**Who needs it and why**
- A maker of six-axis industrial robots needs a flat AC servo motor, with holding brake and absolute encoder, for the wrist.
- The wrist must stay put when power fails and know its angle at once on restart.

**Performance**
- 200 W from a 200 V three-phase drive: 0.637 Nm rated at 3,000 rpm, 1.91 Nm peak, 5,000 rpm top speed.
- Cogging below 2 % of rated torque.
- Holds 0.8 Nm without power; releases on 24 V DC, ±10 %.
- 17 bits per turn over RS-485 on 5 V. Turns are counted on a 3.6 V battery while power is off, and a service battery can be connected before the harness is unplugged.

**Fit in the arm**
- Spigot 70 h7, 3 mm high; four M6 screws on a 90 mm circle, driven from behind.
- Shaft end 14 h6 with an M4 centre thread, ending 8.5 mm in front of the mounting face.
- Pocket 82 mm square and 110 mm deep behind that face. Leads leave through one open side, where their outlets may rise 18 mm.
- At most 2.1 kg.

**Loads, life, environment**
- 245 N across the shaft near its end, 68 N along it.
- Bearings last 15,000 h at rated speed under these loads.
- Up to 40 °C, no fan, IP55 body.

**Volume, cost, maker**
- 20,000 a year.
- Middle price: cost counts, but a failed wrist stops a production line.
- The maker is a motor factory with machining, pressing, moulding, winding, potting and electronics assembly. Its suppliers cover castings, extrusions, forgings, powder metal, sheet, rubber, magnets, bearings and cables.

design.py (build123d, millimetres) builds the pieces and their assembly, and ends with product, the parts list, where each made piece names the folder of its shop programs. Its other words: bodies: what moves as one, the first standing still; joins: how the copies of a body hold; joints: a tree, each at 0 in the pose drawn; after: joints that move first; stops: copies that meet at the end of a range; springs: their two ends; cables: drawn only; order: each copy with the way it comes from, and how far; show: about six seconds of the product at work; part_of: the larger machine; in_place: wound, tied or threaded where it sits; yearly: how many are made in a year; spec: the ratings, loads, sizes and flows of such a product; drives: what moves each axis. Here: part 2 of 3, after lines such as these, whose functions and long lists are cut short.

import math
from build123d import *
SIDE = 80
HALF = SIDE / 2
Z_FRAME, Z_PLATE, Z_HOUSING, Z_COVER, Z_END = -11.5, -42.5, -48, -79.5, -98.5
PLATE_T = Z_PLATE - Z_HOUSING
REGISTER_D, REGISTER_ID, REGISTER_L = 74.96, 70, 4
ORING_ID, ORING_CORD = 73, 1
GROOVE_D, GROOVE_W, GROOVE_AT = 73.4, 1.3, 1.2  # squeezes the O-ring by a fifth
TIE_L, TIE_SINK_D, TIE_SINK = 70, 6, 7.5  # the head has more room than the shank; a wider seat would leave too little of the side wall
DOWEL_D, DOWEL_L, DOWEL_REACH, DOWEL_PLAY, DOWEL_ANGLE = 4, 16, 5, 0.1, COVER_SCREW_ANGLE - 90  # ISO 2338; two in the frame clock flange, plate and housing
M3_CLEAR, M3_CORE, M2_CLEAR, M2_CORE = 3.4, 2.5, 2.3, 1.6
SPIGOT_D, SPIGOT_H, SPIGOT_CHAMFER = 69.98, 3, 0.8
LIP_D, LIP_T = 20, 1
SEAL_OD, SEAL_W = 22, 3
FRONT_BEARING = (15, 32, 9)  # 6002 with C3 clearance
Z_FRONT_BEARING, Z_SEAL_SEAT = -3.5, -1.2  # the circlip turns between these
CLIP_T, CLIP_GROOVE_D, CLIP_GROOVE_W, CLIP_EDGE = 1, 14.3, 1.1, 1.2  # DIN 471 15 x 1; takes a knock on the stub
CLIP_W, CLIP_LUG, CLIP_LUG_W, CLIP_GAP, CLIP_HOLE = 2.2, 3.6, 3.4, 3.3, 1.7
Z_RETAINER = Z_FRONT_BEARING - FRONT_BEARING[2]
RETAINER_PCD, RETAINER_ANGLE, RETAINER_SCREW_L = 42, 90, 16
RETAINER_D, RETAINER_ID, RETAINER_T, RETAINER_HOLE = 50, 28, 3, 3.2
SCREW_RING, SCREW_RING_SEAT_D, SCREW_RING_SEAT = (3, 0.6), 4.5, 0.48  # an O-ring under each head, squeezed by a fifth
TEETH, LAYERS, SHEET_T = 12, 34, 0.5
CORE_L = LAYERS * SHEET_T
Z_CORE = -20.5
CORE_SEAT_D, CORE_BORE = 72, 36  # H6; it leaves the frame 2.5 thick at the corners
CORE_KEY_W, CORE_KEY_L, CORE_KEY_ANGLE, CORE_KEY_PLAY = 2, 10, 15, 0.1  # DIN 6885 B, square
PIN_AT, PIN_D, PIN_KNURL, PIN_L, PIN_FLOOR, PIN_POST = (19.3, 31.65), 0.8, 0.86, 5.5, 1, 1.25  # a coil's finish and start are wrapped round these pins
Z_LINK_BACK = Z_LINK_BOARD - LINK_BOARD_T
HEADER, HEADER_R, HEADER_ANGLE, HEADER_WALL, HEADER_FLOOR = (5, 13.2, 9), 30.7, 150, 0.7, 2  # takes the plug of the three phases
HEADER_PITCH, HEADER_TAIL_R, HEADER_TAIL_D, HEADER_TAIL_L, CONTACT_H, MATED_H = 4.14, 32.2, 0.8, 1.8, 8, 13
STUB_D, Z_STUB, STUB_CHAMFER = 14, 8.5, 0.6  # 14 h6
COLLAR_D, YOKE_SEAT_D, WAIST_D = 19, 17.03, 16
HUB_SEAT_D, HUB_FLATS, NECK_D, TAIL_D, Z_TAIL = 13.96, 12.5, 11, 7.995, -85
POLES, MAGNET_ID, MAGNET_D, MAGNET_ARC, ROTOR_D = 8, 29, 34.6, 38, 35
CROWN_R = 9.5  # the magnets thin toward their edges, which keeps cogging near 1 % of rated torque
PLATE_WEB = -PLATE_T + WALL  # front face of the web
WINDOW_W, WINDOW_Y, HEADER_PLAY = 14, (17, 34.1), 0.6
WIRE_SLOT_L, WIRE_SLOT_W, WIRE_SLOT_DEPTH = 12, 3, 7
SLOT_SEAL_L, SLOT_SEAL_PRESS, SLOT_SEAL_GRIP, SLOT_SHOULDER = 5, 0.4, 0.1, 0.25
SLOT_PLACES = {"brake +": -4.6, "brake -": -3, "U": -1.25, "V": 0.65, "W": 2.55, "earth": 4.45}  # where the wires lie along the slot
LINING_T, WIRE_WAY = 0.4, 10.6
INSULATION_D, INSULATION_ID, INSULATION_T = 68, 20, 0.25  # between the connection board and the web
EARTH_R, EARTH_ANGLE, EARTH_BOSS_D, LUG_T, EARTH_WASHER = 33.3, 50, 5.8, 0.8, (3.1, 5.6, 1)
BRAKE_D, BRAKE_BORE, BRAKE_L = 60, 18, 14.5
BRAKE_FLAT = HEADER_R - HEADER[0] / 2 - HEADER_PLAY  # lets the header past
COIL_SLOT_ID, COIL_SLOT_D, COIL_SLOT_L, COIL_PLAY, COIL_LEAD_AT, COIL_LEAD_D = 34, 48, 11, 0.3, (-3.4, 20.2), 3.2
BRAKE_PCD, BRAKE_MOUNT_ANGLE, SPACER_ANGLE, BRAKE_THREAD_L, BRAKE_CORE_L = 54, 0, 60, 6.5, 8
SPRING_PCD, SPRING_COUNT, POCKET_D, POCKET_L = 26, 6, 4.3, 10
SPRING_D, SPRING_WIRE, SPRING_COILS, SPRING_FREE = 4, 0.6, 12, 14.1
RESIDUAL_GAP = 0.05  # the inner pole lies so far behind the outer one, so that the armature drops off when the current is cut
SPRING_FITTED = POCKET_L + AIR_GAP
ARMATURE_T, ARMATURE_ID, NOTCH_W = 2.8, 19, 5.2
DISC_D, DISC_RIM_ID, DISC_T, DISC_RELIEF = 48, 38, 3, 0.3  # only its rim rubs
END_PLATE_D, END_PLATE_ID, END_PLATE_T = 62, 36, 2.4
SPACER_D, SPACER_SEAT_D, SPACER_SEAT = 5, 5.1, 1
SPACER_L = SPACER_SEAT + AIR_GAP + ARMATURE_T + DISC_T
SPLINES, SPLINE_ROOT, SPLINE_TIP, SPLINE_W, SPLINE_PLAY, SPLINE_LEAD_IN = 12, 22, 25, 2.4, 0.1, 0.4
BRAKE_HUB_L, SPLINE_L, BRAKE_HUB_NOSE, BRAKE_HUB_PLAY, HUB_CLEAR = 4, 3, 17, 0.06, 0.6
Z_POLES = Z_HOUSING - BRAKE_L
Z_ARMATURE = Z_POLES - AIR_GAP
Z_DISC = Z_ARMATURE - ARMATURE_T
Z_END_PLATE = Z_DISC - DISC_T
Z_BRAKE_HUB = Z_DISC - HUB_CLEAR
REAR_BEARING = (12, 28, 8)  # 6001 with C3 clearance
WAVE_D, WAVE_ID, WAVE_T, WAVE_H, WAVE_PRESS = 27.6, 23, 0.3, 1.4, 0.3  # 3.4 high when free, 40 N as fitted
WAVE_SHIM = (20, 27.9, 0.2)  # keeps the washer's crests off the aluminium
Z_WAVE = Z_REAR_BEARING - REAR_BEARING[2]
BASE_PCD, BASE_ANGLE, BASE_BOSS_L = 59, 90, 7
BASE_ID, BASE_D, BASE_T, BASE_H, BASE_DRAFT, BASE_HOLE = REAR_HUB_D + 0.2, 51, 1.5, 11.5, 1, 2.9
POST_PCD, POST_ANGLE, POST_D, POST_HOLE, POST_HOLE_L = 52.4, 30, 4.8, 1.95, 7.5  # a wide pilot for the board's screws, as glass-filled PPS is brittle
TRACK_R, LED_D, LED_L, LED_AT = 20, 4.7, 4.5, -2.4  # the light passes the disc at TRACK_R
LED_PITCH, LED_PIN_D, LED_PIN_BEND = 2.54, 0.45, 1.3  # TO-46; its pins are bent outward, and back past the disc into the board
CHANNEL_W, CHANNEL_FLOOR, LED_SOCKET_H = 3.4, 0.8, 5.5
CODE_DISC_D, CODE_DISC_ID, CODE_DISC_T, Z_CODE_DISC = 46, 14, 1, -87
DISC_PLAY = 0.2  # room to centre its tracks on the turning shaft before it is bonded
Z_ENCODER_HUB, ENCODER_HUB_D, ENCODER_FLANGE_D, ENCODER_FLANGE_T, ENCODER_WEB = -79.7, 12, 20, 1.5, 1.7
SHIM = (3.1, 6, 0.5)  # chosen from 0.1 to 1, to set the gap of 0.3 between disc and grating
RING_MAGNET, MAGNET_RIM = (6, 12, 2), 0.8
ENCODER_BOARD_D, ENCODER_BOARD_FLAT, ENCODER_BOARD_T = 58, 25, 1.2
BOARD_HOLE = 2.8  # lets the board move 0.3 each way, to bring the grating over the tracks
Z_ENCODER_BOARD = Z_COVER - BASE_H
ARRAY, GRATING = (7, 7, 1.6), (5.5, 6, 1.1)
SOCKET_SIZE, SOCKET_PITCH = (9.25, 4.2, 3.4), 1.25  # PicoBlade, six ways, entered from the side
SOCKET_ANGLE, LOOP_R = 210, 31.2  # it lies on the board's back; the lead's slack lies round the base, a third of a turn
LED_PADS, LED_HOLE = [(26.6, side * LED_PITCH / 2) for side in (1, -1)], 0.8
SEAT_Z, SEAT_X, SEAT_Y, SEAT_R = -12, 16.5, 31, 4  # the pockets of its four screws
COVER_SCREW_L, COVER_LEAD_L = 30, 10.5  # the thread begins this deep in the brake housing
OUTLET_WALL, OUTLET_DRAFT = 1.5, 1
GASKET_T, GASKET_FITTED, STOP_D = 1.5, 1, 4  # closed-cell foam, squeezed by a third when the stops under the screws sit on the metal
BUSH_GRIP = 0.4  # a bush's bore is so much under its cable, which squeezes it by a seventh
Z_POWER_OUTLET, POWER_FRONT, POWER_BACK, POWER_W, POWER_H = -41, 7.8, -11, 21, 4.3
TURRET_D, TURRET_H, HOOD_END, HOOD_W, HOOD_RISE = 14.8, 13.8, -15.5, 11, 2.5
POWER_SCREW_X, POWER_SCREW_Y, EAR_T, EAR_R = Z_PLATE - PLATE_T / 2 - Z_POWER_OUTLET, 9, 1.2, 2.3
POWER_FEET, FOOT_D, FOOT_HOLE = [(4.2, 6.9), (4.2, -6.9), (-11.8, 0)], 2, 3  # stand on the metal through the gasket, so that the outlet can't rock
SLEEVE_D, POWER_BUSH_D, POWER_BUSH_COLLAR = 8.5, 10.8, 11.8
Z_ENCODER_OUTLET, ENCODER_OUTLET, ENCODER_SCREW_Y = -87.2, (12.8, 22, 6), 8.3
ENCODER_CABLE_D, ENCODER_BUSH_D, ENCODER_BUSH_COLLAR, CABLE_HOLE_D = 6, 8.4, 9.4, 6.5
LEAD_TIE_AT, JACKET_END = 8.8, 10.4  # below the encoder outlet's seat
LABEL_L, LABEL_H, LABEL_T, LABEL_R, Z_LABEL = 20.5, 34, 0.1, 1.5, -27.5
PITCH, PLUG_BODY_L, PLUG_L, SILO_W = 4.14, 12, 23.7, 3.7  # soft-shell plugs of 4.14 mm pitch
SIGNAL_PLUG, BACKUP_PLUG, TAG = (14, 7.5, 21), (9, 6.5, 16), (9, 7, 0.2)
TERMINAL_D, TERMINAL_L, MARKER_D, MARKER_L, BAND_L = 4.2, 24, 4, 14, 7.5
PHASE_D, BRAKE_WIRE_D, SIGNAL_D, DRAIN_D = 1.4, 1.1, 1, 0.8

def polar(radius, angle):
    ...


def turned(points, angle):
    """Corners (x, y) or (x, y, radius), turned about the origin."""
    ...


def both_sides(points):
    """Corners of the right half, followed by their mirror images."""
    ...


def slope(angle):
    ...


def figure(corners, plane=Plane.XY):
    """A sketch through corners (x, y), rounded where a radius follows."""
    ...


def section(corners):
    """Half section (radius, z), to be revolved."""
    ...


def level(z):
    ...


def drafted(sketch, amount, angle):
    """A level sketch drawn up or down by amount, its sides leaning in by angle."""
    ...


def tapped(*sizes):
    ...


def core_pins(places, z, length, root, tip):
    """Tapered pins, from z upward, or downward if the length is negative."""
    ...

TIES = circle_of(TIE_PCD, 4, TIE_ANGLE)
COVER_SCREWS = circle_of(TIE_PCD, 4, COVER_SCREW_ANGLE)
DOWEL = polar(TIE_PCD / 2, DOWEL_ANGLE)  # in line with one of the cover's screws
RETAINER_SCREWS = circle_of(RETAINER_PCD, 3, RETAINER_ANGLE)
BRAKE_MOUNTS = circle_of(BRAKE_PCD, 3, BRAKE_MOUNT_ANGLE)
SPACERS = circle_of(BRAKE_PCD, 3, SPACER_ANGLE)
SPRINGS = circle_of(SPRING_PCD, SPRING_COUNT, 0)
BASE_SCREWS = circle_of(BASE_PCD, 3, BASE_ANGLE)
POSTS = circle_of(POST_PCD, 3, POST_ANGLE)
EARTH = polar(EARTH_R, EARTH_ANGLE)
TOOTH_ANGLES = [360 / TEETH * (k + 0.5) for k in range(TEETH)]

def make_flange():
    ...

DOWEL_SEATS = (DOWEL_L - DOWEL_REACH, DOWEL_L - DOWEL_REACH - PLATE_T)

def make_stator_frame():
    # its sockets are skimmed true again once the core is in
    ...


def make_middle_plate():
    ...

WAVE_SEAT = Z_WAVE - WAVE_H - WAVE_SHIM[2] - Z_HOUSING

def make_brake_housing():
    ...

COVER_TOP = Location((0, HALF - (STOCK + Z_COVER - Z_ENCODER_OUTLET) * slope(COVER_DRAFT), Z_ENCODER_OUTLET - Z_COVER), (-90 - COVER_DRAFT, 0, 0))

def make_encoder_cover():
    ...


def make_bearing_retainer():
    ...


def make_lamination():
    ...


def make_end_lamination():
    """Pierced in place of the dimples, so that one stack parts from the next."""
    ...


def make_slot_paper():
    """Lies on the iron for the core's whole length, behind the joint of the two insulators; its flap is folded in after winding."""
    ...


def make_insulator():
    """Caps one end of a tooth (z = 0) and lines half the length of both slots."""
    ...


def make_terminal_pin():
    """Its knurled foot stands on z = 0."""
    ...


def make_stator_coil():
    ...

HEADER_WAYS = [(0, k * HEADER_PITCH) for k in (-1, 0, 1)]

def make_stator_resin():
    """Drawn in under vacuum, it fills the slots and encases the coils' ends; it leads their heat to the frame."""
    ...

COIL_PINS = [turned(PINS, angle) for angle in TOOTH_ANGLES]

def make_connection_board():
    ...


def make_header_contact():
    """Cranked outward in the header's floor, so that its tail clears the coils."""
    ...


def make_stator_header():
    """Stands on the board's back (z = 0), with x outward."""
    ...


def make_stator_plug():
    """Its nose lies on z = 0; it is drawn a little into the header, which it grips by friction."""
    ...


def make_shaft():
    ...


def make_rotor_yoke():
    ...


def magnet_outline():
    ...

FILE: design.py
def make_magnet():
    with BuildPart() as magnet:
        extrude(magnet_outline(), CORE_L)
    return magnet.part


def tube(bore, outside, length):
    with BuildPart() as piece:
        with BuildSketch():
            Circle(outside / 2)
            Circle(bore / 2, mode=Mode.SUBTRACT)
        extrude(amount=length)
    return piece.part


def make_rotor_band():
    """Its epoxy fills the hollows between the magnets' crowns."""
    with BuildPart() as band:
        with BuildSketch():
            Circle(ROTOR_D / 2)
            with PolarLocations(MAGNET_D / 2 - CROWN_R, POLES):
                Circle(CROWN_R, mode=Mode.SUBTRACT)
            Circle(MAGNET_ID / 2, mode=Mode.SUBTRACT)
        extrude(amount=CORE_L)
    return band.part


# ================================================================ brake

def brake_outline():
    with BuildSketch() as outline:
        Circle(BRAKE_D / 2)
        with PolarLocations(BRAKE_FLAT, 1, HEADER_ANGLE):
            Rectangle(HALF, BRAKE_D, align=(Align.MIN, Align.CENTER), mode=Mode.SUBTRACT)
        fillet([v for v in outline.vertices() if v.X < 0], 3)
    return outline.sketch


def make_brake_body():
    """The outer pole's face, which stops the armature, lies on z = 0, the back at BRAKE_L."""
    with BuildPart() as body:
        extrude(brake_outline(), BRAKE_L)
        Hole(BRAKE_BORE / 2)
        add(tube(COIL_SLOT_ID, COIL_SLOT_D, COIL_SLOT_L), mode=Mode.SUBTRACT)
        Hole(COIL_SLOT_ID / 2, RESIDUAL_GAP)
        with Locations(*SPACERS):
            Hole(SPACER_SEAT_D / 2, SPACER_SEAT)
        with Locations(*SPRINGS):
            Hole(POCKET_D / 2, POCKET_L)
        with Locations(COIL_LEAD_AT):
            Hole(COIL_LEAD_D / 2)
        with Locations(*[(x, y, BRAKE_L) for x, y in BRAKE_MOUNTS], *[Location((x, y, 0), (180, 0, 0)) for x, y in SPACERS]):
            add(tapped(3, BRAKE_THREAD_L, M3_CORE, BRAKE_CORE_L), mode=Mode.SUBTRACT)
    return body.part


def make_brake_coil():
    return tube(COIL_SLOT_ID + COIL_PLAY, COIL_SLOT_D - COIL_PLAY, COIL_SLOT_L - 0.5)


def make_brake_spring():
    return tube(SPRING_D - 2 * SPRING_WIRE, SPRING_D, SPRING_FITTED)


def armature_outline():
    with BuildSketch() as outline:
        Circle(BRAKE_D / 2)
        with PolarLocations(BRAKE_PCD / 2 + 3, 3, SPACER_ANGLE):  # it slides on the spacers, which take its torque
            SlotCenterToCenter(6, NOTCH_W, mode=Mode.SUBTRACT)
        fillet([v for v in outline.vertices() if abs(math.hypot(v.X, v.Y) - BRAKE_D / 2) < 0.01 and any(math.dist((v.X, v.Y), s) < NOTCH_W for s in SPACERS)], 1.5)
    return outline.sketch


def make_armature():
    with BuildPart() as armature:
        extrude(armature_outline(), ARMATURE_T)
        Hole(ARMATURE_ID / 2)
    return armature.part


def spline(play=0):
    """The hub's outline, or with play the disc's hole."""
    with BuildSketch() as outline:
        Circle(SPLINE_ROOT / 2 + play)
        with PolarLocations(SPLINE_ROOT / 2, SPLINES):
            RectangleRounded(SPLINE_TIP - SPLINE_ROOT + 2 * play, SPLINE_W + 2 * play, 0.5 + play)
    return outline.sketch


def make_friction_disc(stock=0):
    """With stock, as it leaves the mould."""
    rim, web, top = DISC_RIM_ID / 2, DISC_RIM_ID / 2 - DISC_RELIEF, DISC_T + stock
    root, tip, lead = SPLINE_ROOT / 2, SPLINE_TIP / 2 + 0.4, DISC_RELIEF + SPLINE_LEAD_IN  # its teeth taper from both faces
    with BuildPart() as disc:
        revolve(section([(root, lead), (tip, DISC_RELIEF), (web, DISC_RELIEF), (rim + stock, -stock), (DISC_D / 2, -stock), (DISC_D / 2, top), (rim + stock, top),
                         (web, DISC_T - DISC_RELIEF), (tip, DISC_T - DISC_RELIEF), (root, DISC_T - lead)]), Axis.Z)
        extrude(spline(SPLINE_PLAY), DISC_T, mode=Mode.SUBTRACT)
    return disc.part


def hub_hole(grown=0):
    with BuildSketch() as hole:
        Circle((HUB_SEAT_D + BRAKE_HUB_PLAY) / 2 + grown)
        Rectangle(HUB_FLATS + BRAKE_HUB_PLAY + 2 * grown, WAIST_D, mode=Mode.INTERSECT)
    return hole.sketch


def make_brake_hub(stock=0):
    """With stock in its hole, as it leaves the press."""
    tip = SPLINE_TIP / 2
    with BuildPart() as hub:
        extrude(spline(), -SPLINE_L)
        with BuildSketch():  # the nose that the rear bearing's inner ring stands on
            Circle(BRAKE_HUB_NOSE / 2)
        extrude(amount=-BRAKE_HUB_L)
        extrude(hub_hole(-stock), -BRAKE_HUB_L, mode=Mode.SUBTRACT)
        # lead-ins for the disc and the shaft; each ends in a flat, which spares the punch a feather edge
        revolve(section([(tip - 0.9, -SPLINE_L), (tip - 0.2, SPLINE_LEAD_IN - SPLINE_L), (tip + 1, SPLINE_LEAD_IN - SPLINE_L), (tip + 1, -SPLINE_L)]), Axis.Z, mode=Mode.SUBTRACT)
        add(drafted(hub_hole(SPLINE_LEAD_IN + 0.05), -SPLINE_LEAD_IN, 45), mode=Mode.SUBTRACT)
    return hub.part


def make_end_plate():
    with BuildPart() as plate:
        with BuildSketch():
            Circle(END_PLATE_D / 2)
            Circle(END_PLATE_ID / 2, mode=Mode.SUBTRACT)
        extrude(amount=END_PLATE_T)
        with Locations(*SPACERS):
            Hole(M3_CLEAR / 2)
    return plate.part


def make_brake_spacer():
    return tube(3.2, SPACER_D, SPACER_L)


# ================================================================ encoder

def make_encoder_base():
    """Stands on the brake housing (z = 0) and carries the LED and the board."""
    inner, lean = BASE_D / 2 - BASE_T, BASE_H * slope(BASE_DRAFT)
    with BuildPart() as base:
        revolve(section([(BASE_ID / 2, 0), (BASE_D / 2 + lean, 0), (BASE_D / 2, -BASE_H), (inner + lean, -BASE_H), (inner, -BASE_T, 0.5), (BASE_ID / 2 + 0.03, -BASE_T)]), Axis.Z)
        with BuildSketch():  # ears
            with PolarLocations(BASE_PCD / 2 - 1.5, 3, BASE_ANGLE):
                RectangleRounded(9, 10, 2)
        extrude(amount=-BASE_T, taper=BASE_DRAFT)
        add(core_pins(BASE_SCREWS, 0, -BASE_T, BASE_HOLE, BASE_HOLE + 0.05), mode=Mode.SUBTRACT)
        with Locations(*POSTS):
            Cone(POST_D / 2, POST_D / 2 + 0.1, BASE_H, align=(Align.CENTER, Align.CENTER, Align.MAX))
        with Locations(*[(x, y, -BASE_H) for x, y in POSTS]):
            Cone(POST_HOLE / 2, POST_HOLE / 2 - 0.06, POST_HOLE_L, align=(Align.CENTER, Align.CENTER, Align.MIN), mode=Mode.SUBTRACT)
        add(core_pins(POSTS, 0, POST_HOLE_L + BASE_T - BASE_H, POST_D - 2.2, POST_D - 2.5), mode=Mode.SUBTRACT)
        with Locations((TRACK_R, 0)):  # the LED's socket
            Cone(LED_D / 2 + 1.02, LED_D / 2 + 1.12, LED_SOCKET_H, align=(Align.CENTER, Align.CENTER, Align.MAX))
        with Locations((TRACK_R, 0, LED_AT)):
            Cone(LED_D / 2 + 0.14, LED_D / 2 + 0.1, 4, align=(Align.CENTER, Align.CENTER, Align.MAX), mode=Mode.SUBTRACT)
        with BuildSketch(level(-CHANNEL_FLOOR)):  # channel for its pins, out through the wall; the can stands on the ledges beside it
            with Locations((TRACK_R - 1, 0)):
                Rectangle(10, CHANNEL_W, align=(Align.MIN, Align.CENTER))
        extrude(amount=-BASE_H, taper=-BASE_DRAFT, mode=Mode.SUBTRACT)
    return base.part


ENCODER_HUB_BORE = 8
HUB_FLOOR, DISC_SEAT = Z_TAIL - SHIM[2] - Z_ENCODER_HUB, Z_CODE_DISC - Z_ENCODER_HUB
MAGNET_SEAT = HUB_FLOOR - ENCODER_WEB
# (diameter, z)
ENCODER_HUB_FRONT = [(ENCODER_HUB_D - 0.6, 0), (ENCODER_HUB_D, -0.3), (ENCODER_HUB_D, DISC_SEAT + ENCODER_FLANGE_T), (ENCODER_FLANGE_D, DISC_SEAT + ENCODER_FLANGE_T)]
ENCODER_HUB_REAR = [(CODE_DISC_ID - DISC_PLAY, MAGNET_SEAT - MAGNET_RIM), (CODE_DISC_ID - DISC_PLAY, DISC_SEAT), (ENCODER_FLANGE_D, DISC_SEAT)]
ENCODER_HUB_SOCKET = [(ENCODER_HUB_BORE + 0.6, 0), (ENCODER_HUB_BORE, -0.3), (ENCODER_HUB_BORE, HUB_FLOOR), (M3_CLEAR, HUB_FLOOR)]
ENCODER_HUB_CUP = [(RING_MAGNET[1] + 0.2, MAGNET_SEAT - MAGNET_RIM), (RING_MAGNET[1] + 0.2, MAGNET_SEAT), (M3_CLEAR, MAGNET_SEAT)]


def make_encoder_hub():
    with BuildPart() as hub:
        revolve(section([(d / 2, z) for d, z in ENCODER_HUB_FRONT + ENCODER_HUB_REAR[::-1] + ENCODER_HUB_CUP + ENCODER_HUB_SOCKET[::-1]]), Axis.Z)
    return hub.part


def make_code_disc():
    return tube(CODE_DISC_ID, CODE_DISC_D, CODE_DISC_T)


def make_turn_magnet():
    return tube(*RING_MAGNET)


def make_led():
    with BuildPart() as led:
        revolve(section([(0, 0), (LED_D / 2, 0), (LED_D / 2, 1 - LED_L), (1.9, 1 - LED_L), (1.3, -LED_L, 1.2), (0, -LED_L)]), Axis.Z)
        for x, y in LED_PADS:
            with BuildLine(Plane.XZ.offset(-y)):
                FilletPolyline((0, -0.5), (0, LED_PIN_BEND), (x - TRACK_R, LED_PIN_BEND), (x - TRACK_R, -BASE_H - ENCODER_BOARD_T - LED_AT - 1), radius=LED_PIN_BEND)
            with BuildSketch(level(-0.5)):
                with Locations((0, y)):
                    Circle(LED_PIN_D / 2)
            sweep()
    return led.part


def block(length, width, height):
    with BuildPart() as piece:
        Box(length, width, height, align=(Align.CENTER, Align.CENTER, Align.MIN))
    return piece.part


def make_photodiode_array():
    return block(*ARRAY)


def make_grating():
    return block(*GRATING)


def make_board_socket():
    return block(*SOCKET_SIZE)


def make_encoder_board():
    with BuildPart() as board:
        with BuildSketch():
            Circle(ENCODER_BOARD_D / 2)
            with PolarLocations(ENCODER_BOARD_FLAT, 3, BASE_ANGLE):  # flats let a driver past, to the base's screws
                Rectangle(10, ENCODER_BOARD_D, align=(Align.MIN, Align.CENTER), mode=Mode.SUBTRACT)
            with Locations(*POSTS):
                Circle(BOARD_HOLE / 2, mode=Mode.SUBTRACT)
            with Locations(*LED_PADS):
                Circle(LED_HOLE / 2, mode=Mode.SUBTRACT)
        extrude(amount=ENCODER_BOARD_T)
    return board.part


# ================================================================ lead outlets

POWER_SCREWS = [(POWER_SCREW_X, side * POWER_SCREW_Y) for side in (-1, 1)]
ENCODER_SCREWS = [(0, side * ENCODER_SCREW_Y) for side in (-1, 1)]


def across(points):
    """Corners of the half toward +y, followed by their mirror images."""
    return points + [(x, -y, *radius) for x, y, *radius in reversed(points)]


def stops(screws):
    with BuildPart() as feet:
        with Locations(*screws):
            Cone(STOP_D / 2 - 0.02, STOP_D / 2, GASKET_FITTED, align=(Align.CENTER, Align.CENTER, Align.MAX))
            Hole(M2_CLEAR / 2 + 0.07)
    return feet.part


def make_power_outlet():
    w, roof = POWER_W / 2, POWER_H - OUTLET_WALL
    with BuildPart() as outlet:
        add(drafted(figure(across([(POWER_FRONT, w, 1), (POWER_BACK, w, 1)])), POWER_H, OUTLET_DRAFT))
        # hood; its roof rises toward the turret
        add(drafted(figure(across([(-4, HOOD_W / 2), (HOOD_END, HOOD_W / 2, 1)])), POWER_H + HOOD_RISE, OUTLET_DRAFT))
        extrude(figure([(HOOD_END, POWER_H - 0.3), (-TURRET_D / 2, POWER_H + HOOD_RISE), (HOOD_END, POWER_H + HOOD_RISE)], Plane.XZ), HOOD_W / 2, both=True, mode=Mode.SUBTRACT)
        revolve(section([(0, 0), (TURRET_D / 2, 0), (TURRET_D / 2 - TURRET_H * slope(OUTLET_DRAFT), TURRET_H, 0.7), (0, TURRET_H)]), Axis.Z)
        with BuildSketch(level(EAR_T)):  # the screws' heads lie in notches, on ears
            with Locations(*[(x, 1.3 * y) for x, y in POWER_SCREWS]):
                SlotCenterToCenter(0.6 * POWER_SCREW_Y, 2 * EAR_R - 0.2, rotation=90)
        extrude(amount=POWER_H, taper=-OUTLET_DRAFT, mode=Mode.SUBTRACT)
        with Locations(*POWER_SCREWS):
            Cone(EAR_R, EAR_R - 0.03, EAR_T, align=(Align.CENTER, Align.CENTER, Align.MIN))
            Hole(M2_CLEAR / 2)
        add(stops(POWER_SCREWS))
        # hollow
        front, back, hood = POWER_FRONT - OUTLET_WALL, POWER_BACK + OUTLET_WALL, HOOD_W / 2 - OUTLET_WALL
        add(drafted(figure(across([(front, w - OUTLET_WALL, 0.7), (-0.5, w - OUTLET_WALL, 0.7), (-0.5, 5.4, 0.7), (back, 5.4, 0.5), (back, hood, 0.5), (HOOD_END + OUTLET_WALL, hood, 0.7)])), roof, OUTLET_DRAFT), mode=Mode.SUBTRACT)
        ceiling = [(HOOD_END + OUTLET_WALL + 0.3, 0), (HOOD_END + OUTLET_WALL + 0.4, roof), (-TURRET_D / 2, roof + HOOD_RISE - 0.2), (0, roof + HOOD_RISE - 0.2), (0, 0)]
        extrude(figure(ceiling, Plane.XZ), hood - 0.3, both=True, mode=Mode.SUBTRACT)
        lip, r = TURRET_H - OUTLET_WALL, POWER_BUSH_COLLAR / 2 - 0.1
        revolve(section([(0, 0), (r + 0.2, 0), (r, lip), (POWER_BUSH_D / 2 - 0.05, lip), (POWER_BUSH_D / 2 - 0.1, TURRET_H), (0, TURRET_H)]), Axis.Z, mode=Mode.SUBTRACT)
        add(core_pins(POWER_FEET, POWER_H - 0.1, 0.1 - POWER_H - GASKET_FITTED, FOOT_D, FOOT_D - 0.2))
    return outlet.part


def make_encoder_outlet():
    length, width, height = ENCODER_OUTLET
    x, y, boss = length / 2 - OUTLET_WALL, width / 2 - OUTLET_WALL, ENCODER_SCREW_Y - 2.3
    with BuildPart() as outlet:
        with BuildSketch():
            RectangleRounded(length, width, 2)
        extrude(amount=height, taper=OUTLET_DRAFT)
        fillet(outlet.faces().sort_by(Axis.Z)[-1].edges(), 0.6)
        # hollow between the screws' bosses
        add(drafted(figure(across(both_sides([(x, y, 0.7), (2.4, y, 0.7), (2.4, boss, 1.5)]))), height - OUTLET_WALL, OUTLET_DRAFT), mode=Mode.SUBTRACT)
        with Locations((0, 0, height)):
            Cone(ENCODER_BUSH_D / 2 - 0.05, ENCODER_BUSH_D / 2 - 0.1, OUTLET_WALL, align=(Align.CENTER, Align.CENTER, Align.MAX), mode=Mode.SUBTRACT)
        with Locations(*ENCODER_SCREWS):
            Cone(M2_CLEAR / 2 + 0.07, M2_CLEAR / 2, height, align=(Align.CENTER, Align.CENTER, Align.MIN), mode=Mode.SUBTRACT)
        add(stops(ENCODER_SCREWS))
    return outlet.part


def notch(x, y, edge):
    """Corners of a gasket's edge round the stop at (x, y), going toward -x."""
    r = STOP_D / 2 + 0.2
    return [(x + r, edge), (x + r, y - r, r - 0.7), (x - r, y - r, r - 0.7), (x - r, edge)]


POWER_GASKET = across([(POWER_FRONT, POWER_W / 2, 1), *notch(POWER_SCREW_X, POWER_SCREW_Y, POWER_W / 2), (POWER_BACK, POWER_W / 2, 1), (POWER_BACK, HOOD_W / 2), (HOOD_END, HOOD_W / 2, 1)])
POWER_GASKET_HOLE = across([(POWER_SCREW_X + 2.5, WIRE_WAY / 2, 1.5), (POWER_SCREW_X - 2.5, WIRE_WAY / 2, 1.5)])
ENCODER_GASKET = across([(ENCODER_OUTLET[0] / 2, ENCODER_OUTLET[1] / 2, 2), *notch(0, ENCODER_SCREW_Y, ENCODER_OUTLET[1] / 2), (-ENCODER_OUTLET[0] / 2, ENCODER_OUTLET[1] / 2, 2)])


def make_power_gasket():
    with BuildPart() as gasket:
        extrude(figure(POWER_GASKET), GASKET_T)
        extrude(figure(POWER_GASKET_HOLE), GASKET_T, mode=Mode.SUBTRACT)
        with Locations(*POWER_FEET):
            Hole(FOOT_HOLE / 2)
    return gasket.part


def make_encoder_gasket():
    with BuildPart() as gasket:
        extrude(figure(ENCODER_GASKET), GASKET_T)
        Hole(CABLE_HOLE_D / 2)
    return gasket.part


def bush(cable, d, collar, length):
    """Grips the cable; the collar ends at z = 0, under the outlet's lip."""
    bore, top = cable - BUSH_GRIP, OUTLET_WALL + 1
    with BuildPart() as piece:
        revolve(section([(bore / 2, -length), (collar / 2, -length), (collar / 2, 0), (d / 2, 0), (d / 2, top, 0.8), (bore / 2, top)]), Axis.Z)
    return piece.part


def make_power_bush():
    return bush(SLEEVE_D, POWER_BUSH_D, POWER_BUSH_COLLAR, 5)


def make_encoder_bush():
    return bush(ENCODER_CABLE_D, ENCODER_BUSH_D, ENCODER_BUSH_COLLAR, ENCODER_OUTLET[2] - OUTLET_WALL)


def make_slot_seal():
    # the braid sleeve is not tight: this grommet, squeezed in the middle plate's slot, seals and grips each wire
    with BuildPart() as seal:
        with BuildSketch():
            SlotOverall(WIRE_SLOT_L + SLOT_SEAL_PRESS, WIRE_SLOT_W + SLOT_SEAL_PRESS)
        extrude(amount=-SLOT_SEAL_L)
        chamfer(seal.faces().sort_by(Axis.Z)[0].edges(), SLOT_SEAL_PRESS / 2)
        for name, x in SLOT_PLACES.items():
            with Locations((x, 0)):
                Hole(((BRAKE_WIRE_D if "brake" in name else PHASE_D) - SLOT_SEAL_GRIP) / 2)
    return seal.part


def insulation_outline():
    with BuildSketch() as outline:
        Circle(INSULATION_D / 2)
        add(figure(both_sides([(WIRE_WAY / 2, WINDOW_Y[0] + 1, 2), (WIRE_WAY / 2, HALF)])), mode=Mode.SUBTRACT)
        add(figure(turned(both_sides([(HEADER[1] / 2 + HEADER_PLAY, BRAKE_FLAT, 1), (HEADER[1] / 2 + HEADER_PLAY, HALF)]), HEADER_ANGLE - 90)), mode=Mode.SUBTRACT)
    return outline.sketch


def make_insulating_sheet():
    with BuildPart() as sheet:
        extrude(insulation_outline(), INSULATION_T)
        Hole(INSULATION_ID / 2)
    return sheet.part


def make_brake_lead_sleeve():
    return tube(COIL_LEAD_D - 2 * LINING_T, COIL_LEAD_D, BRAKE_L - COIL_SLOT_L)


LABEL = both_sides([(LABEL_L / 2, -LABEL_H / 2, LABEL_R), (LABEL_L / 2, LABEL_H / 2, LABEL_R)])


def make_label():
    with BuildPart() as label:
        extrude(figure(LABEL), LABEL_T)
    return label.part


# ================================================================ plugs: the wires enter at z = 0

def ways(columns, rows, pitch=PITCH):
    return [((i - (columns - 1) / 2) * pitch, (j - (rows - 1) / 2) * pitch) for j in range(rows) for i in range(columns)]


def soft_shell_plug(columns, rows):
    width, height = columns * PITCH + 1.4, rows * PITCH + 1.4
    with BuildPart() as plug:
        with BuildSketch():
            RectangleRounded(width, height, 0.7)
        extrude(amount=PLUG_BODY_L)
        with BuildSketch(level(PLUG_BODY_L)):
            with Locations(*ways(columns, rows)):
                RectangleRounded(SILO_W, SILO_W, 1)
        extrude(amount=PLUG_L - PLUG_BODY_L)
        top = height / 2  # latch
        extrude(figure([(top, 6), (top + 1, 6), (top + 1, 0.5), (top + 2.2, 0.5), (top + 2.2, 13), (top + 1.2, 15), (top + 0.4, 13), (top + 1, 13), (top + 1, 8.5), (top, 8.5)], Plane.YZ), 1.8, both=True)
        with Locations(*[(x, y, PLUG_L) for x, y in ways(columns, rows)]):
            CounterBoreHole(PHASE_D / 2, 1.3, 9)
    return plug.part


def make_motor_plug():
    return soft_shell_plug(2, 2)


def make_brake_plug():
    return soft_shell_plug(2, 1)


def signal_plug(width, height, length, columns, rows):
    with BuildPart() as plug:
        with BuildSketch():
            RectangleRounded(width, height, 0.5)
        extrude(amount=length)
        with Locations((0, height / 2, 0.68 * length)):  # housing of the catch
            Box(0.62 * width, 2, 0.44 * length)
        with BuildSketch(level(length)):  # mouth
            Rectangle(width - 1.6, height - 1.6)
            with Locations((0, height / 2)):
                Rectangle(0.5 * width, 2)
        extrude(amount=-0.1 * length, mode=Mode.SUBTRACT)
        with BuildSketch(level(length)):
            Rectangle(width - 1.6, height - 1.6)
        extrude(amount=-0.45 * length, mode=Mode.SUBTRACT)
        with Locations(*ways(columns, rows, 3)):
            Hole(SIGNAL_D + 0.1, 5)
    return plug.part


def make_encoder_plug():
    return signal_plug(*SIGNAL_PLUG, 2, 2)


def make_battery_plug():
    return signal_plug(*BACKUP_PLUG, 2, 2)


def make_axis_tag():
    return block(*TAG)


def make_backup_terminal():
    with BuildPart() as terminal:
        revolve(section([(SIGNAL_D / 2, 0), (1.5, 0), (1.7, 8), (TERMINAL_D / 2, 10), (TERMINAL_D / 2, TERMINAL_L), (1.6, TERMINAL_L), (1.6, 11), (1, 11), (1, 20, 0.8), (0, 20), (0, 4), (SIGNAL_D / 2, 4)]), Axis.Z)
    return terminal.part


def make_marker_sleeve():
    return tube(SIGNAL_D, MARKER_D, MARKER_L)


def make_shield_band():
    return tube(ENCODER_CABLE_D, ENCODER_CABLE_D + 0.6, BAND_L)


def cable_tie(length, width, radius):
    """Closed round a bundle of that section, its corners toward -x of that radius; the head is toward +x."""
    def loop(grown):
        x, y = length / 2 + grown, width / 2 + grown
        return figure(across([(x, y, y - 0.1), (-x, y, radius + grown)]))

    with BuildPart() as tie:
        extrude(loop(0.8), 1.25, both=True)
        extrude(loop(0), 1.25, both=True, mode=Mode.SUBTRACT)
        with BuildSketch(Plane.YZ.offset(length / 2 + 0.2)):
            RectangleRounded(5, 4.7, 1)
        extrude(amount=3.6)
    return tie.part


def make_terminal_tie():
    return cable_tie(9.8, 7.3, 1.6)


def make_wire_tie():
    return cable_tie(4.4, 4.4, 2.1)


def make_lead_tie():
    # bites into the encoder cable inside the cover, and takes a pull on it
    return cable_tie(ENCODER_CABLE_D, ENCODER_CABLE_D, ENCODER_CABLE_D / 2 - 0.1)


# ================================================================ standard parts

def screw(head, d, length, drive, depth):
    """head: its half section above the bearing face; drive: the key's size, or 0 for a cross recess."""
    top = head[-1][1]
    with BuildPart() as piece:
        revolve(section([(0, -length), (0.38 * d, -length), (d / 2, 0.12 * d - length), *head, (0, top)]), Axis.Z)
        with BuildSketch(level(top)):
            if drive:
                RegularPolygon(drive / 2, 6, major_radius=False)
            else:
                Rectangle(d, d / 5)
                Rectangle(d / 5, d)
        extrude(amount=-depth, mode=Mode.SUBTRACT)
    return piece.part


def cap_screw(length):
    """ISO 4762 M3"""
    return screw([(1.5, 0), (2.75, 0), (2.75, 2.7), (2.5, 3)], 3, length, 2.5, 1.6)


def button_screw(length):
    """ISO 7380 M3"""
    return screw([(1.5, 0), (2.85, 0), (2.85, 0.3), (2.3, 1.1, 2), (1.3, 1.65)], 3, length, 2, 1.1)


def countersunk_screw(length):
    """ISO 10642 M3"""
    return screw([(1.5, -1.86), (3.36, 0)], 3, length, 2, 1.3)


def pan_screw(d, length):
    """ISO 7045, and the tapping screw of 2.2"""
    head, height = {2: (4, 1.6), 2.2: (4.2, 1.8), 2.5: (5, 2.1), 3: (5.6, 2.4)}[d]
    return screw([(d / 2, 0), (head / 2, 0), (head / 2, height, 0.5 * height), (0.1 * head, height)], d, length, 0, 0.6 * height)


def ball_row(bore, outside, width, play=0):
    with BuildPart() as row:
        with Locations((0, 0, width / 2)):
            Torus((bore + outside) / 4, 0.15 * (outside - bore) + play)
    return row.part


def inner_ring(bore, outside, width):
    with BuildPart() as ring:
        add(tube(bore, bore + 0.32 * (outside - bore), width))
        add(ball_row(bore, outside, width, 0.02), mode=Mode.SUBTRACT)
    return ring.part


def outer_ring(bore, outside, width):
    """With the balls and shields."""
    with BuildPart() as ring:
        add(tube(bore + 0.32 * (outside - bore) + 0.1, outside, width))
        chamfer(ring.edges().filter_by(GeomType.CIRCLE).group_by(SortBy.RADIUS)[-1], 0.3)
        add(ball_row(bore, outside, width))
    return ring.part

def make_circlip():
    inner, eye = CLIP_GROOVE_D / 2, (CLIP_GAP + CLIP_LUG_W) / 2
    with BuildPart() as clip:
        with BuildSketch() as flat:
            with Locations((0, 0.2 * CLIP_W)):  # it thins toward its lugs
                Circle(inner + 0.8 * CLIP_W)
            with Locations((-eye, -0.6 * inner), (eye, -0.6 * inner)):
                Rectangle(CLIP_LUG_W, inner + CLIP_LUG, align=(Align.CENTER, Align.MAX))
            Circle(inner + CLIP_LUG, mode=Mode.INTERSECT)
            Circle(inner, mode=Mode.SUBTRACT)
            Rectangle(CLIP_GAP, inner + 2 * CLIP_LUG, align=(Align.CENTER, Align.MAX), mode=Mode.SUBTRACT)
            fillet(flat.vertices(), 0.15 * CLIP_W)
            with Locations(*[(x, -math.sqrt((inner + CLIP_LUG - CLIP_HOLE) ** 2 - eye**2)) for x in (-eye, eye)]):
                Circle(CLIP_HOLE / 2, mode=Mode.SUBTRACT)
        extrude(amount=CLIP_T)
    return clip.part


def make_dowel():
    with BuildPart() as dowel:
        Cylinder(DOWEL_D / 2, DOWEL_L, align=(Align.CENTER, Align.CENTER, Align.MIN))
        chamfer(dowel.edges().filter_by(GeomType.CIRCLE), DOWEL_D / 10)
    return dowel.part


def make_core_key():
    with BuildPart() as key:
        Box(CORE_KEY_W, CORE_KEY_W, CORE_KEY_L, align=(Align.CENTER, Align.CENTER, Align.MAX))
        chamfer(key.edges(), CORE_KEY_W / 10)
    return key.part


def make_shaft_seal():
    """The closed side lies on z = 0, toward the bearing; the lip is drawn as it presses on the shaft."""
    r, out = STUB_D / 2, SEAL_OD / 2 + 0.05
    with BuildPart() as seal:
        revolve(section([(out - 0.3, 0), (out, 0.4), (out, SEAL_W - 0.4), (out - 0.3, SEAL_W), (out - 1.1, SEAL_W), (out - 1.1, 0.9), (r + 1.3, 0.9), (r + 1.1, SEAL_W - 0.2),
                         (r + 0.6, SEAL_W - 0.2), (r - 0.1, SEAL_W - 0.8), (r + 0.7, 0.9), (r + 0.8, 0)]), Axis.Z)
    return seal.part


def o_ring(bore, cord):
    with BuildPart() as ring:
        Torus((bore + cord) / 2, cord / 2)
    return ring.part


def make_wave_washer():
    """Drawn a little into the bearing's ring, which it presses on."""
    wave = (WAVE_H + WAVE_PRESS - WAVE_T) / 2
    rims = [Edge.make_spline([(*polar(d / 2, a), wave + polar(wave, 3 * a)[0]) for a in range(0, 360, 10)], periodic=True) for d in (WAVE_ID, WAVE_D)]
    with BuildPart() as washer:
        extrude(Face.make_surface_from_curves(*rims), amount=WAVE_T, dir=(0, 0, 1))
    return washer.part


LUG_L = 9


def make_earth_lug():
    with BuildPart() as lug:
        with BuildSketch():
            Circle(2.7)
            Rectangle(LUG_L, 2.4, align=(Align.MIN, Align.CENTER))
            Circle(1.6, mode=Mode.SUBTRACT)
        extrude(amount=-LUG_T)
        with BuildSketch(Plane.YZ.offset(LUG_L)):  # crimp barrel
            with Locations((0, -1.5)):
                Circle(1.4)
                Circle(PHASE_D / 2, mode=Mode.SUBTRACT)
        extrude(amount=-4.5)
    return lug.part


# ================================================================ places

MOTOR = Location(Plane((0, 0, HALF), (0, 1, 0), (1, 0, 0)))  # it lies on its side, the stub toward +x
OVER = Rot(0, 180, 0)
FRONT, REAR, UP = [1, 0, 0], [-1, 0, 0], [0, 0, 1]


def at(z, x=0, y=0):
    return MOTOR * Pos(x, y, z)


def from_rear(z, places):
    return [at(z, x, y) * OVER for x, y in places]


def facing(origin, way, side):
    """z along way, y as near to side as it can be."""
    return Location(Plane(origin, Vector(side).cross(Vector(way)).normalized(), way))


def spot(place, x=0, y=0, z=0):
    return list((place * Pos(x, y, z)).position)


def heading(place, x=0, y=0, z=1):
    return list(((place * Pos(x, y, z)).position - place.position).normalized())


ORING_AT = GROOVE_AT + GROOVE_W / 2
POWER_SEAT = Pos(Z_POWER_OUTLET, 0, SIDE)
ENCODER_SEAT = at(Z_COVER) * COVER_TOP * Rot(0, 0, -90)
ON_GASKET = Pos(0, 0, GASKET_FITTED)
LUG = at(Z_HOUSING - REGISTER_L, *EARTH) * Rot(0, 0, EARTH_ANGLE + 97)
Z_EARTH_SCREW = Z_HOUSING - REGISTER_L - LUG_T - EARTH_WASHER[2]
HEADER_PLACE = at(Z_LINK_BACK, *polar(HEADER_R, HEADER_ANGLE)) * Rot(0, 0, HEADER_ANGLE)
Z_BOARD_BACK = Z_ENCODER_BOARD - ENCODER_BOARD_T
SOCKET_PLACE = at(Z_BOARD_BACK - SOCKET_SIZE[2], *polar(ENCODER_BOARD_FLAT - SOCKET_SIZE[1] / 2, SOCKET_ANGLE)) * Rot(0, 0, SOCKET_ANGLE - 90)
MOTOR_PLUG = facing((-129.5, 23, 97), (23, 5.5, -3), (0.3, -0.75, 0.6))
BRAKE_PLUG = facing((-107.5, 5, 104), (10, -17, -14), (0.3, 0.8, -0.6))
ENCODER_PLUG = facing((-81.5, -7, 120), (0.57, -0.75, -0.35), (0.63, 0.13, 0.76))
BATTERY_PLUG = facing((-90, 3, 111), (14.5, 0, -6), (-0.1, 0.7, -0.6))
TOWARD_VIEWER = (0.4, -0.55, 0.7)
TERMINAL_TIE = facing((-96, -46, 112.5), (0.2, -0.94, -0.27), TOWARD_VIEWER)
TERMINALS = [TERMINAL_TIE * Pos(-3.1, side * 1.95) * Rot(-side, lean, 0) * Pos(0, 0, -past) for side, lean, past in ((1, 5, 5), (-1, 14, 2.5))]
SHIELD_BAND = facing((-95, -32, 112.5), (1, 8, 1), TOWARD_VIEWER)
MARKERS = [SHIELD_BAND * Pos(5.5, side * 2.35, 7) * OVER for side in (1, -1)]
WIRE_TIE = SHIELD_BAND * Pos(1.5, 0, 11.5) * Rot(0, 0, 10)

if __name__ == "__main__":
    lamination, insulator, coil, magnet = make_lamination(), make_insulator(), make_stator_coil(), make_magnet()
    end_lamination, paper, pin = make_end_lamination(), make_slot_paper(), make_terminal_pin()
    spring, spacer, terminal, marker = make_brake_spring(), make_brake_spacer(), make_backup_terminal(), make_marker_sleeve()
    assembly = Compound(children=[
        at(0) * make_flange(),  # Flange-1
        at(Z_FRAME) * make_stator_frame(),  # Stator frame-1
        at(Z_PLATE) * make_middle_plate(),  # Middle plate-1
        at(Z_HOUSING) * make_brake_housing(),  # Brake housing-1
        at(Z_COVER) * make_encoder_cover(),  # Encoder cover-1
        *[at(z) * o_ring(ORING_ID, ORING_CORD) for z in (Z_FRAME - ORING_AT, Z_PLATE + ORING_AT, Z_HOUSING - ORING_AT, Z_COVER - ORING_AT)],  # Body O-ring
        *[place * cap_screw(TIE_L) for place in from_rear(Z_COVER + TIE_SINK, TIES)],  # Tie screw
        *[at(z, *DOWEL) * make_dowel() for z in (Z_FRAME - DOWEL_SEATS[0], Z_HOUSING - DOWEL_REACH)],  # Dowel
        *[place * pan_screw(3, COVER_SCREW_L) for place in from_rear(Z_COVER + SEAT_Z, COVER_SCREWS)],  # Cover screw
        at(SPIGOT_H - LIP_T - SEAL_W) * make_shaft_seal(),  # Shaft seal-1
        at(Z_RETAINER) * outer_ring(*FRONT_BEARING),  # Front bearing outer ring-1
        at(Z_RETAINER) * inner_ring(*FRONT_BEARING),  # Front bearing inner ring-1
        at(Z_FRONT_BEARING) * make_circlip(),  # Circlip-1
        at(Z_RETAINER - RETAINER_T) * make_bearing_retainer(),  # Bearing retainer-1
        *[at(-SCREW_RING_SEAT / 2, x, y) * o_ring(*SCREW_RING) for x, y in RETAINER_SCREWS],  # Screw O-ring
        *[at(0, x, y) * pan_screw(3, RETAINER_SCREW_L) for x, y in RETAINER_SCREWS],  # Retainer screw
        at(Z_WAVE) * outer_ring(*REAR_BEARING),  # Rear bearing outer ring-1
        at(Z_WAVE) * inner_ring(*REAR_BEARING),  # Rear bearing inner ring-1
        at(Z_WAVE - WAVE_H) * make_wave_washer(),  # Wave washer-1
        at(Z_HOUSING + WAVE_SEAT) * tube(*WAVE_SHIM),  # Washer shim-1
        *[at(Z_CORE - SHEET_T * (layer + 1)) * Rot(0, 0, angle) * lamination for angle in TOOTH_ANGLES for layer in range(1, LAYERS)],  # Lamination
        *[at(Z_CORE - SHEET_T) * Rot(0, 0, angle) * end_lamination for angle in TOOTH_ANGLES],  # End lamination
        at(Z_CORE, *polar(CORE_SEAT_D / 2, CORE_KEY_ANGLE)) * Rot(0, 0, CORE_KEY_ANGLE) * make_core_key(),  # Core key-1
        *[at(Z_CORE - CORE_L / 2) * Rot(0, 0, angle) * side * paper for angle in TOOTH_ANGLES for side in (Rot(), OVER)],  # Slot paper
        *[end * insulator for angle in TOOTH_ANGLES for end in (at(Z_CORE) * Rot(0, 0, angle), at(Z_CORE - CORE_L) * Rot(0, 0, angle) * OVER)],  # Insulator
        *[place * pin for pair in COIL_PINS for place in from_rear(Z_CORE - CORE_L - PIN_FLOOR, pair)],  # Terminal pin
        *[at(Z_CORE - CORE_L / 2) * Rot(0, 0, angle) * coil for angle in TOOTH_ANGLES],  # Stator coil
        at(Z_CORE - CORE_L / 2) * make_stator_resin(),  # Stator resin-1
        at(Z_LINK_BACK) * make_connection_board(),  # Connection board-1
        HEADER_PLACE * make_stator_header(),  # Stator header-1
        *[HEADER_PLACE * Pos(x, y) * make_header_contact() for x, y in HEADER_WAYS],  # Header contact
        HEADER_PLACE * Pos(0, 0, -HEADER_FLOOR) * make_stator_plug(),  # Stator plug-1
        at(0) * make_shaft(),  # Shaft-1
        at(Z_CORE - CORE_L) * make_rotor_yoke(),  # Rotor yoke-1
        *[at(Z_CORE - CORE_L) * Rot(0, 0, 360 / POLES * k) * magnet for k in range(POLES)],  # Magnet
        at(Z_CORE - CORE_L) * make_rotor_band(),  # Rotor band-1
        at(Z_POLES) * make_brake_body(),  # Brake body-1
        at(Z_POLES + 0.5) * make_brake_coil(),  # Brake coil-1
        at(Z_POLES + COIL_SLOT_L, *COIL_LEAD_AT) * make_brake_lead_sleeve(),  # Brake lead sleeve-1
        *[at(Z_ARMATURE, x, y) * spring for x, y in SPRINGS],  # Brake spring
        at(Z_DISC) * make_armature(),  # Armature-1
        at(Z_END_PLATE) * make_friction_disc(),  # Friction disc-1
        at(Z_BRAKE_HUB) * make_brake_hub(),  # Brake hub-1
        *[at(Z_END_PLATE, x, y) * spacer for x, y in SPACERS],  # Brake spacer
        at(Z_END_PLATE - END_PLATE_T) * make_end_plate(),  # End plate-1
        *[place * button_screw(14) for place in from_rear(Z_END_PLATE - END_PLATE_T, SPACERS)],  # End plate screw
        *[at(Z_PLATE + PLATE_WEB, x, y) * countersunk_screw(8) for x, y in BRAKE_MOUNTS],  # Brake screw
        LUG * make_earth_lug(),  # Earth lug-1
        at(Z_EARTH_SCREW, *EARTH) * tube(*EARTH_WASHER),  # Earth washer-1
        at(Z_EARTH_SCREW, *EARTH) * OVER * cap_screw(6),  # Earth screw-1
        at(Z_COVER) * make_encoder_base(),  # Encoder base-1
        *[place * pan_screw(2.5, 6) for place in from_rear(Z_COVER - BASE_T, BASE_SCREWS)],  # Base screw
        at(Z_COVER + LED_AT, TRACK_R) * make_led(),  # Encoder LED-1
        at(Z_TAIL - SHIM[2]) * tube(*SHIM),  # Encoder shim-1
        at(Z_ENCODER_HUB) * make_encoder_hub(),  # Encoder hub-1
        at(Z_CODE_DISC - CODE_DISC_T) * make_code_disc(),  # Code disc-1
        at(Z_ENCODER_HUB + MAGNET_SEAT - RING_MAGNET[2]) * make_turn_magnet(),  # Turn magnet-1
        at(Z_ENCODER_HUB + MAGNET_SEAT) * OVER * button_screw(8),  # Hub screw-1
        at(Z_BOARD_BACK) * make_encoder_board(),  # Encoder board-1
        at(Z_ENCODER_BOARD, TRACK_R) * make_photodiode_array(),  # Photodiode array-1
        at(Z_ENCODER_BOARD + ARRAY[2], TRACK_R) * make_grating(),  # Grating-1
        SOCKET_PLACE * make_board_socket(),  # Board socket-1
        *[place * pan_screw(2.2, 8) for place in from_rear(Z_BOARD_BACK, POSTS)],  # Board screw
        at(Z_PLATE - PLATE_T / 2, 0, HALF) * Rot(-90, 0, 0) * make_slot_seal(),  # Slot seal-1
        at(Z_PLATE + PLATE_WEB) * make_insulating_sheet(),  # Insulating sheet-1
        POWER_SEAT * make_power_gasket(),  # Power gasket-1
        POWER_SEAT * ON_GASKET * make_power_outlet(),  # Power outlet-1
        POWER_SEAT * ON_GASKET * Pos(0, 0, TURRET_H - OUTLET_WALL) * make_power_bush(),  # Power bush-1
        *[POWER_SEAT * ON_GASKET * Pos(x, y, EAR_T) * pan_screw(2, 6) for x, y in POWER_SCREWS],  # Power outlet screw
        ENCODER_SEAT * make_encoder_gasket(),  # Encoder gasket-1
        ENCODER_SEAT * ON_GASKET * make_encoder_outlet(),  # Encoder outlet-1
        ENCODER_SEAT * ON_GASKET * Pos(0, 0, ENCODER_OUTLET[2] - OUTLET_WALL) * make_encoder_bush(),  # Encoder bush-1
        *[ENCODER_SEAT * ON_GASKET * Pos(x, y, ENCODER_OUTLET[2]) * pan_screw(2, 10) for x, y in ENCODER_SCREWS],  # Encoder outlet screw
        ENCODER_SEAT * Pos(0, 0, -LEAD_TIE_AT) * Rot(0, 0, 180) * make_lead_tie(),  # Lead tie-1
        Pos(Z_LABEL, -HALF, HALF) * Rot(90, 0, 0) * make_label(),  # Label-1
        MOTOR_PLUG * make_motor_plug(),  # Motor plug-1
        BRAKE_PLUG * make_brake_plug(),  # Brake plug-1
        ENCODER_PLUG * make_encoder_plug(),  # Encoder plug-1
        BATTERY_PLUG * make_battery_plug(),  # Battery plug-1
        ENCODER_PLUG * Pos(0, SIGNAL_PLUG[1] / 2, TAG[1] / 2 + 1) * Rot(-90, 0, 0) * make_axis_tag(),  # Axis tag-1
        *[place * terminal for place in TERMINALS],  # Backup terminal
        *[place * marker for place in MARKERS],  # Marker sleeve
        SHIELD_BAND * make_shield_band(),  # Shield band-1
        TERMINAL_TIE * make_terminal_tie(),  # Terminal tie-1
        WIRE_TIE * make_wire_tie(),  # Wire tie-1
    ])


def names(piece, first, last=None):
    """Copies first to last of a piece; with one number."""
    first, last = (first, last) if last else (1, first)
    return [f"{piece}-{k}" for k in range(first, last + 1)]


def put(copies, way, travel=30):
    return {"put": copies if isinstance(copies, list) else [copies], "from": way, "travel": travel}


def lead(d, finish, stations):
    """A lead through stations (point, direction)."""
    return {"d": d, "finish": finish, "through": [["stator", list(point), list(Vector(way).normalized())] for point, way in stations]}


def wire(d, finish, start, way_in, between, end, way_out):
    """A lead that runs smoothly from start to end through the points between."""
    points = [Vector(p) for p in (start, *between, end)]
    steps = [b - a for a, b in zip(points, points[1:])]
    return lead(d, finish, zip(points, [way_in, *(a.normalized() * b.length + b.normalized() * a.length for a, b in zip(steps, steps[1:])), way_out]))


def tooth_parts(k):
    """Of tooth k: its sheets from the front, its two papers, insulators and pins, and its coil."""
    stack = [f"End lamination-{k + 1}", *names("Lamination", k * (LAYERS - 1) + 1, (k + 1) * (LAYERS - 1))]
    return stack, *[names(piece, 2 * k + 1, 2 * k + 2) for piece in ("Slot paper", "Insulator", "Terminal pin")], f"Stator coil-{k + 1}"


def tooth_steps(k):
    """Tooth k is stacked in the die, which drops it out whole; it is then capped and wound."""
    stack, papers, caps, pins, coil = tooth_parts(k)
    return [{"put": stack[:1]}, *[put(sheet, REAR, 5) for sheet in stack[1:]], put(papers, FRONT, 20), put(caps[0], FRONT, 15), put(caps[1], REAR, 15),
            put(pins, REAR, 10), {"put": [coil], "in_place": "wound"}]


def tooth_joins(k):
    stack, papers, caps, pins, coil = tooth_parts(k)
    return [*[[a, b, "glue"] for a, b in zip(stack, stack[1:])],  # the dimples line the stack up and hold it while its bonding varnish is baked
            *[[copy, "Stator resin-1", "glue"] for copy in (stack[0], stack[-1], *papers, *caps, coil)],
            *[[coil, cap, "tie"] for cap in caps],
            *[join for pin in pins for join in ([pin, caps[1], "press"], [pin, coil, "solder"], [pin, "Connection board-1", "solder"])]]


def made(folder, material, finish, **more):
    return {"folder": folder, "material": material, "finish": finish, **more}


def bought(name, material, finish, grams, **more):
    return {"bought": name, "material": material, "finish": finish, "grams": grams, **more}


def thread(d, pitch, start, end):
    return {"male": False, "d": d, "pitch": pitch, "from": list(start), "to": list(end)}


def inside(x, y, z):
    return spot(at(z, x, y))


def round_shaft(radius, angle, z, rise=0):
    """A station of a lead that runs round the shaft toward smaller angles, and by rise toward the stub."""
    return inside(*polar(radius, angle), z), heading(MOTOR, *polar(1, angle - 90), rise)


def into(plug, way):
    """The last stretch of a wire: from behind a plug into one of its ways."""
    return spot(plug, *way, 1), heading(plug)


# The power lead: six wires in a varnished braid sleeve.
SLEEVE_START, SLEEVE_END = Pos(Z_POWER_OUTLET, 0, 88.5), facing((-133, 49, 90), (-0.2, -1, 0.33), TOWARD_VIEWER)
SLEEVE_PATH = [(Z_POWER_OUTLET, 0, 96), (-45.5, 0, 110), (-59, 4.5, 122), (-75, 17, 123.5), (-81.5, 31, 118), (-81, 51.5, 107.5), (-83, 58.5, 103.5), (-95, 70.5, 95),
               (-110.5, 72, 89.5), (-124, 65, 87.5)]
BRAKE_WIRE_PATH = [(-136, 39, 92), (-136.5, 29, 89), (-129, 18, 91.5), (-119, 11, 97.5)]
Z_SLOT = Z_PLATE - PLATE_T / 2
PHASE_BEND, PHASE_RUN_R, PHASE_STEP = 4.6, 31.2, 1.6  # behind the plate the phases run side by side round the brake
ACROSS = heading(MOTOR, 1, 0, 0)
POWER_WIRES = {"U": "red plastic", "V": "white plastic", "W": "blue plastic", "earth": "#7fb030 plastic"}


def to_sleeve(d, finish, stations, x):
    """From inside the motor straight through the slot's seal, and on into the sleeve."""
    return lead(d, finish, [*stations, (inside(x, HALF, Z_SLOT), UP), (spot(SLEEVE_START, -1.5, 0.7 * x), UP)])


def through_window(x):
    """Forward through the plate's window, and up into its slot."""
    return [(inside(x, PHASE_RUN_R, Z_SLOT - PHASE_BEND), FRONT), (inside(x, PHASE_RUN_R + PHASE_BEND, Z_SLOT), UP)]


def power_cables():
    yield wire(SLEEVE_D, "black plastic", spot(SLEEVE_START), UP, SLEEVE_PATH, spot(SLEEVE_END), heading(SLEEVE_END))
    for k, phase in enumerate("UVW"):
        x, way, depth = SLOT_PLACES[phase], HEADER_WAYS[k][1], MATED_H + k * PHASE_STEP
        z, turned_at = Z_LINK_BACK - depth - PHASE_BEND, HEADER_ANGLE + math.degrees((way - PHASE_BEND) / HEADER_R)
        yield to_sleeve(PHASE_D, POWER_WIRES[phase], [
            (spot(HEADER_PLACE, 0, way, -CONTACT_H), REAR), (spot(HEADER_PLACE, 0, way, -depth), REAR), round_shaft(PHASE_RUN_R, turned_at, z), round_shaft(PHASE_RUN_R, 115, z),
            (inside(x - PHASE_BEND, PHASE_RUN_R, z), ACROSS), (inside(x, PHASE_RUN_R, z + PHASE_BEND), FRONT), *through_window(x)], x)
    x, barrel = SLOT_PLACES["earth"], heading(LUG, 1, 0, 0)
    yield to_sleeve(PHASE_D, POWER_WIRES["earth"], [(spot(LUG, LUG_L - 1, 0, -1.5), barrel), (spot(LUG, LUG_L, 0, -1.5), barrel),
                                                    (inside(x + PHASE_BEND, PHASE_RUN_R + 0.6, Z_SLOT - 2 * PHASE_BEND), heading(MOTOR, -1, 0, 0)), *through_window(x)], x)
    for name, side in (("brake +", -0.58), ("brake -", 0.58)):
        x, (x0, y0), bend = SLOT_PLACES[name], (COIL_LEAD_AT[0] + side, COIL_LEAD_AT[1]), 3.2 * BRAKE_WIRE_D
        yield to_sleeve(BRAKE_WIRE_D, "black plastic", [(inside(x0, y0, Z_POLES + COIL_SLOT_L), FRONT), (inside(x0, y0, Z_SLOT - bend), FRONT), (inside(x0, y0 + bend, Z_SLOT), UP),
                                                        (inside(x, PHASE_RUN_R, Z_SLOT), UP)], x)
    for finish, way, strand in zip(POWER_WIRES.values(), [ways(2, 2)[k] for k in (2, 3, 0, 1)], [(2.7, 1), (-1.2, 1.6), (1.4, -1.2), (0.6, 1.2)]):
        yield wire(PHASE_D, finish, spot(SLEEVE_END, *strand), heading(SLEEVE_END), [spot(MOTOR_PLUG * Pos(*way), 0.7, -6, -5.6 - way[1] / 4)], *into(MOTOR_PLUG, way))
    for way, strand in zip(ways(2, 1), [(-2.9, 0.3), (-1, -1.8)]):
        between = [Vector(point) + Vector(0, 0.2, -0.3) * way[0] for point in BRAKE_WIRE_PATH]
        yield wire(BRAKE_WIRE_D, "black plastic", spot(SLEEVE_END, *strand), heading(SLEEVE_END), [*between, spot(BRAKE_PLUG, way[0] + 2.5, 0, -3)], *into(BRAKE_PLUG, way))


# The encoder lead: three shielded pairs.
ENCODER_CABLE_PATH = [spot(ENCODER_SEAT), spot(ENCODER_SEAT, z=8), (-77, -16, 108), (-73, -22, 108), (-69.5, -27, 106), (-61, -37.5, 96.5), (-54, -51, 94.5),
                      (-54, -64.5, 100.5), (-61, -71.5, 109), (-71.5, -71, 116), (-80.5, -65.5, 118.5), spot(TERMINAL_TIE, 1.8), spot(SHIELD_BAND)]
SIGNAL_WIRES = ["red plastic", "black plastic", "blue plastic", "#6fb4e8 plastic", "orange plastic", "#3a2a20 plastic"]  # 5 V, 0 V, data pair, battery pair
BEHIND = [(-5, -3, -6), (0, -4.5, -5)]  # where the wires turn, behind the encoder's plug and the battery's
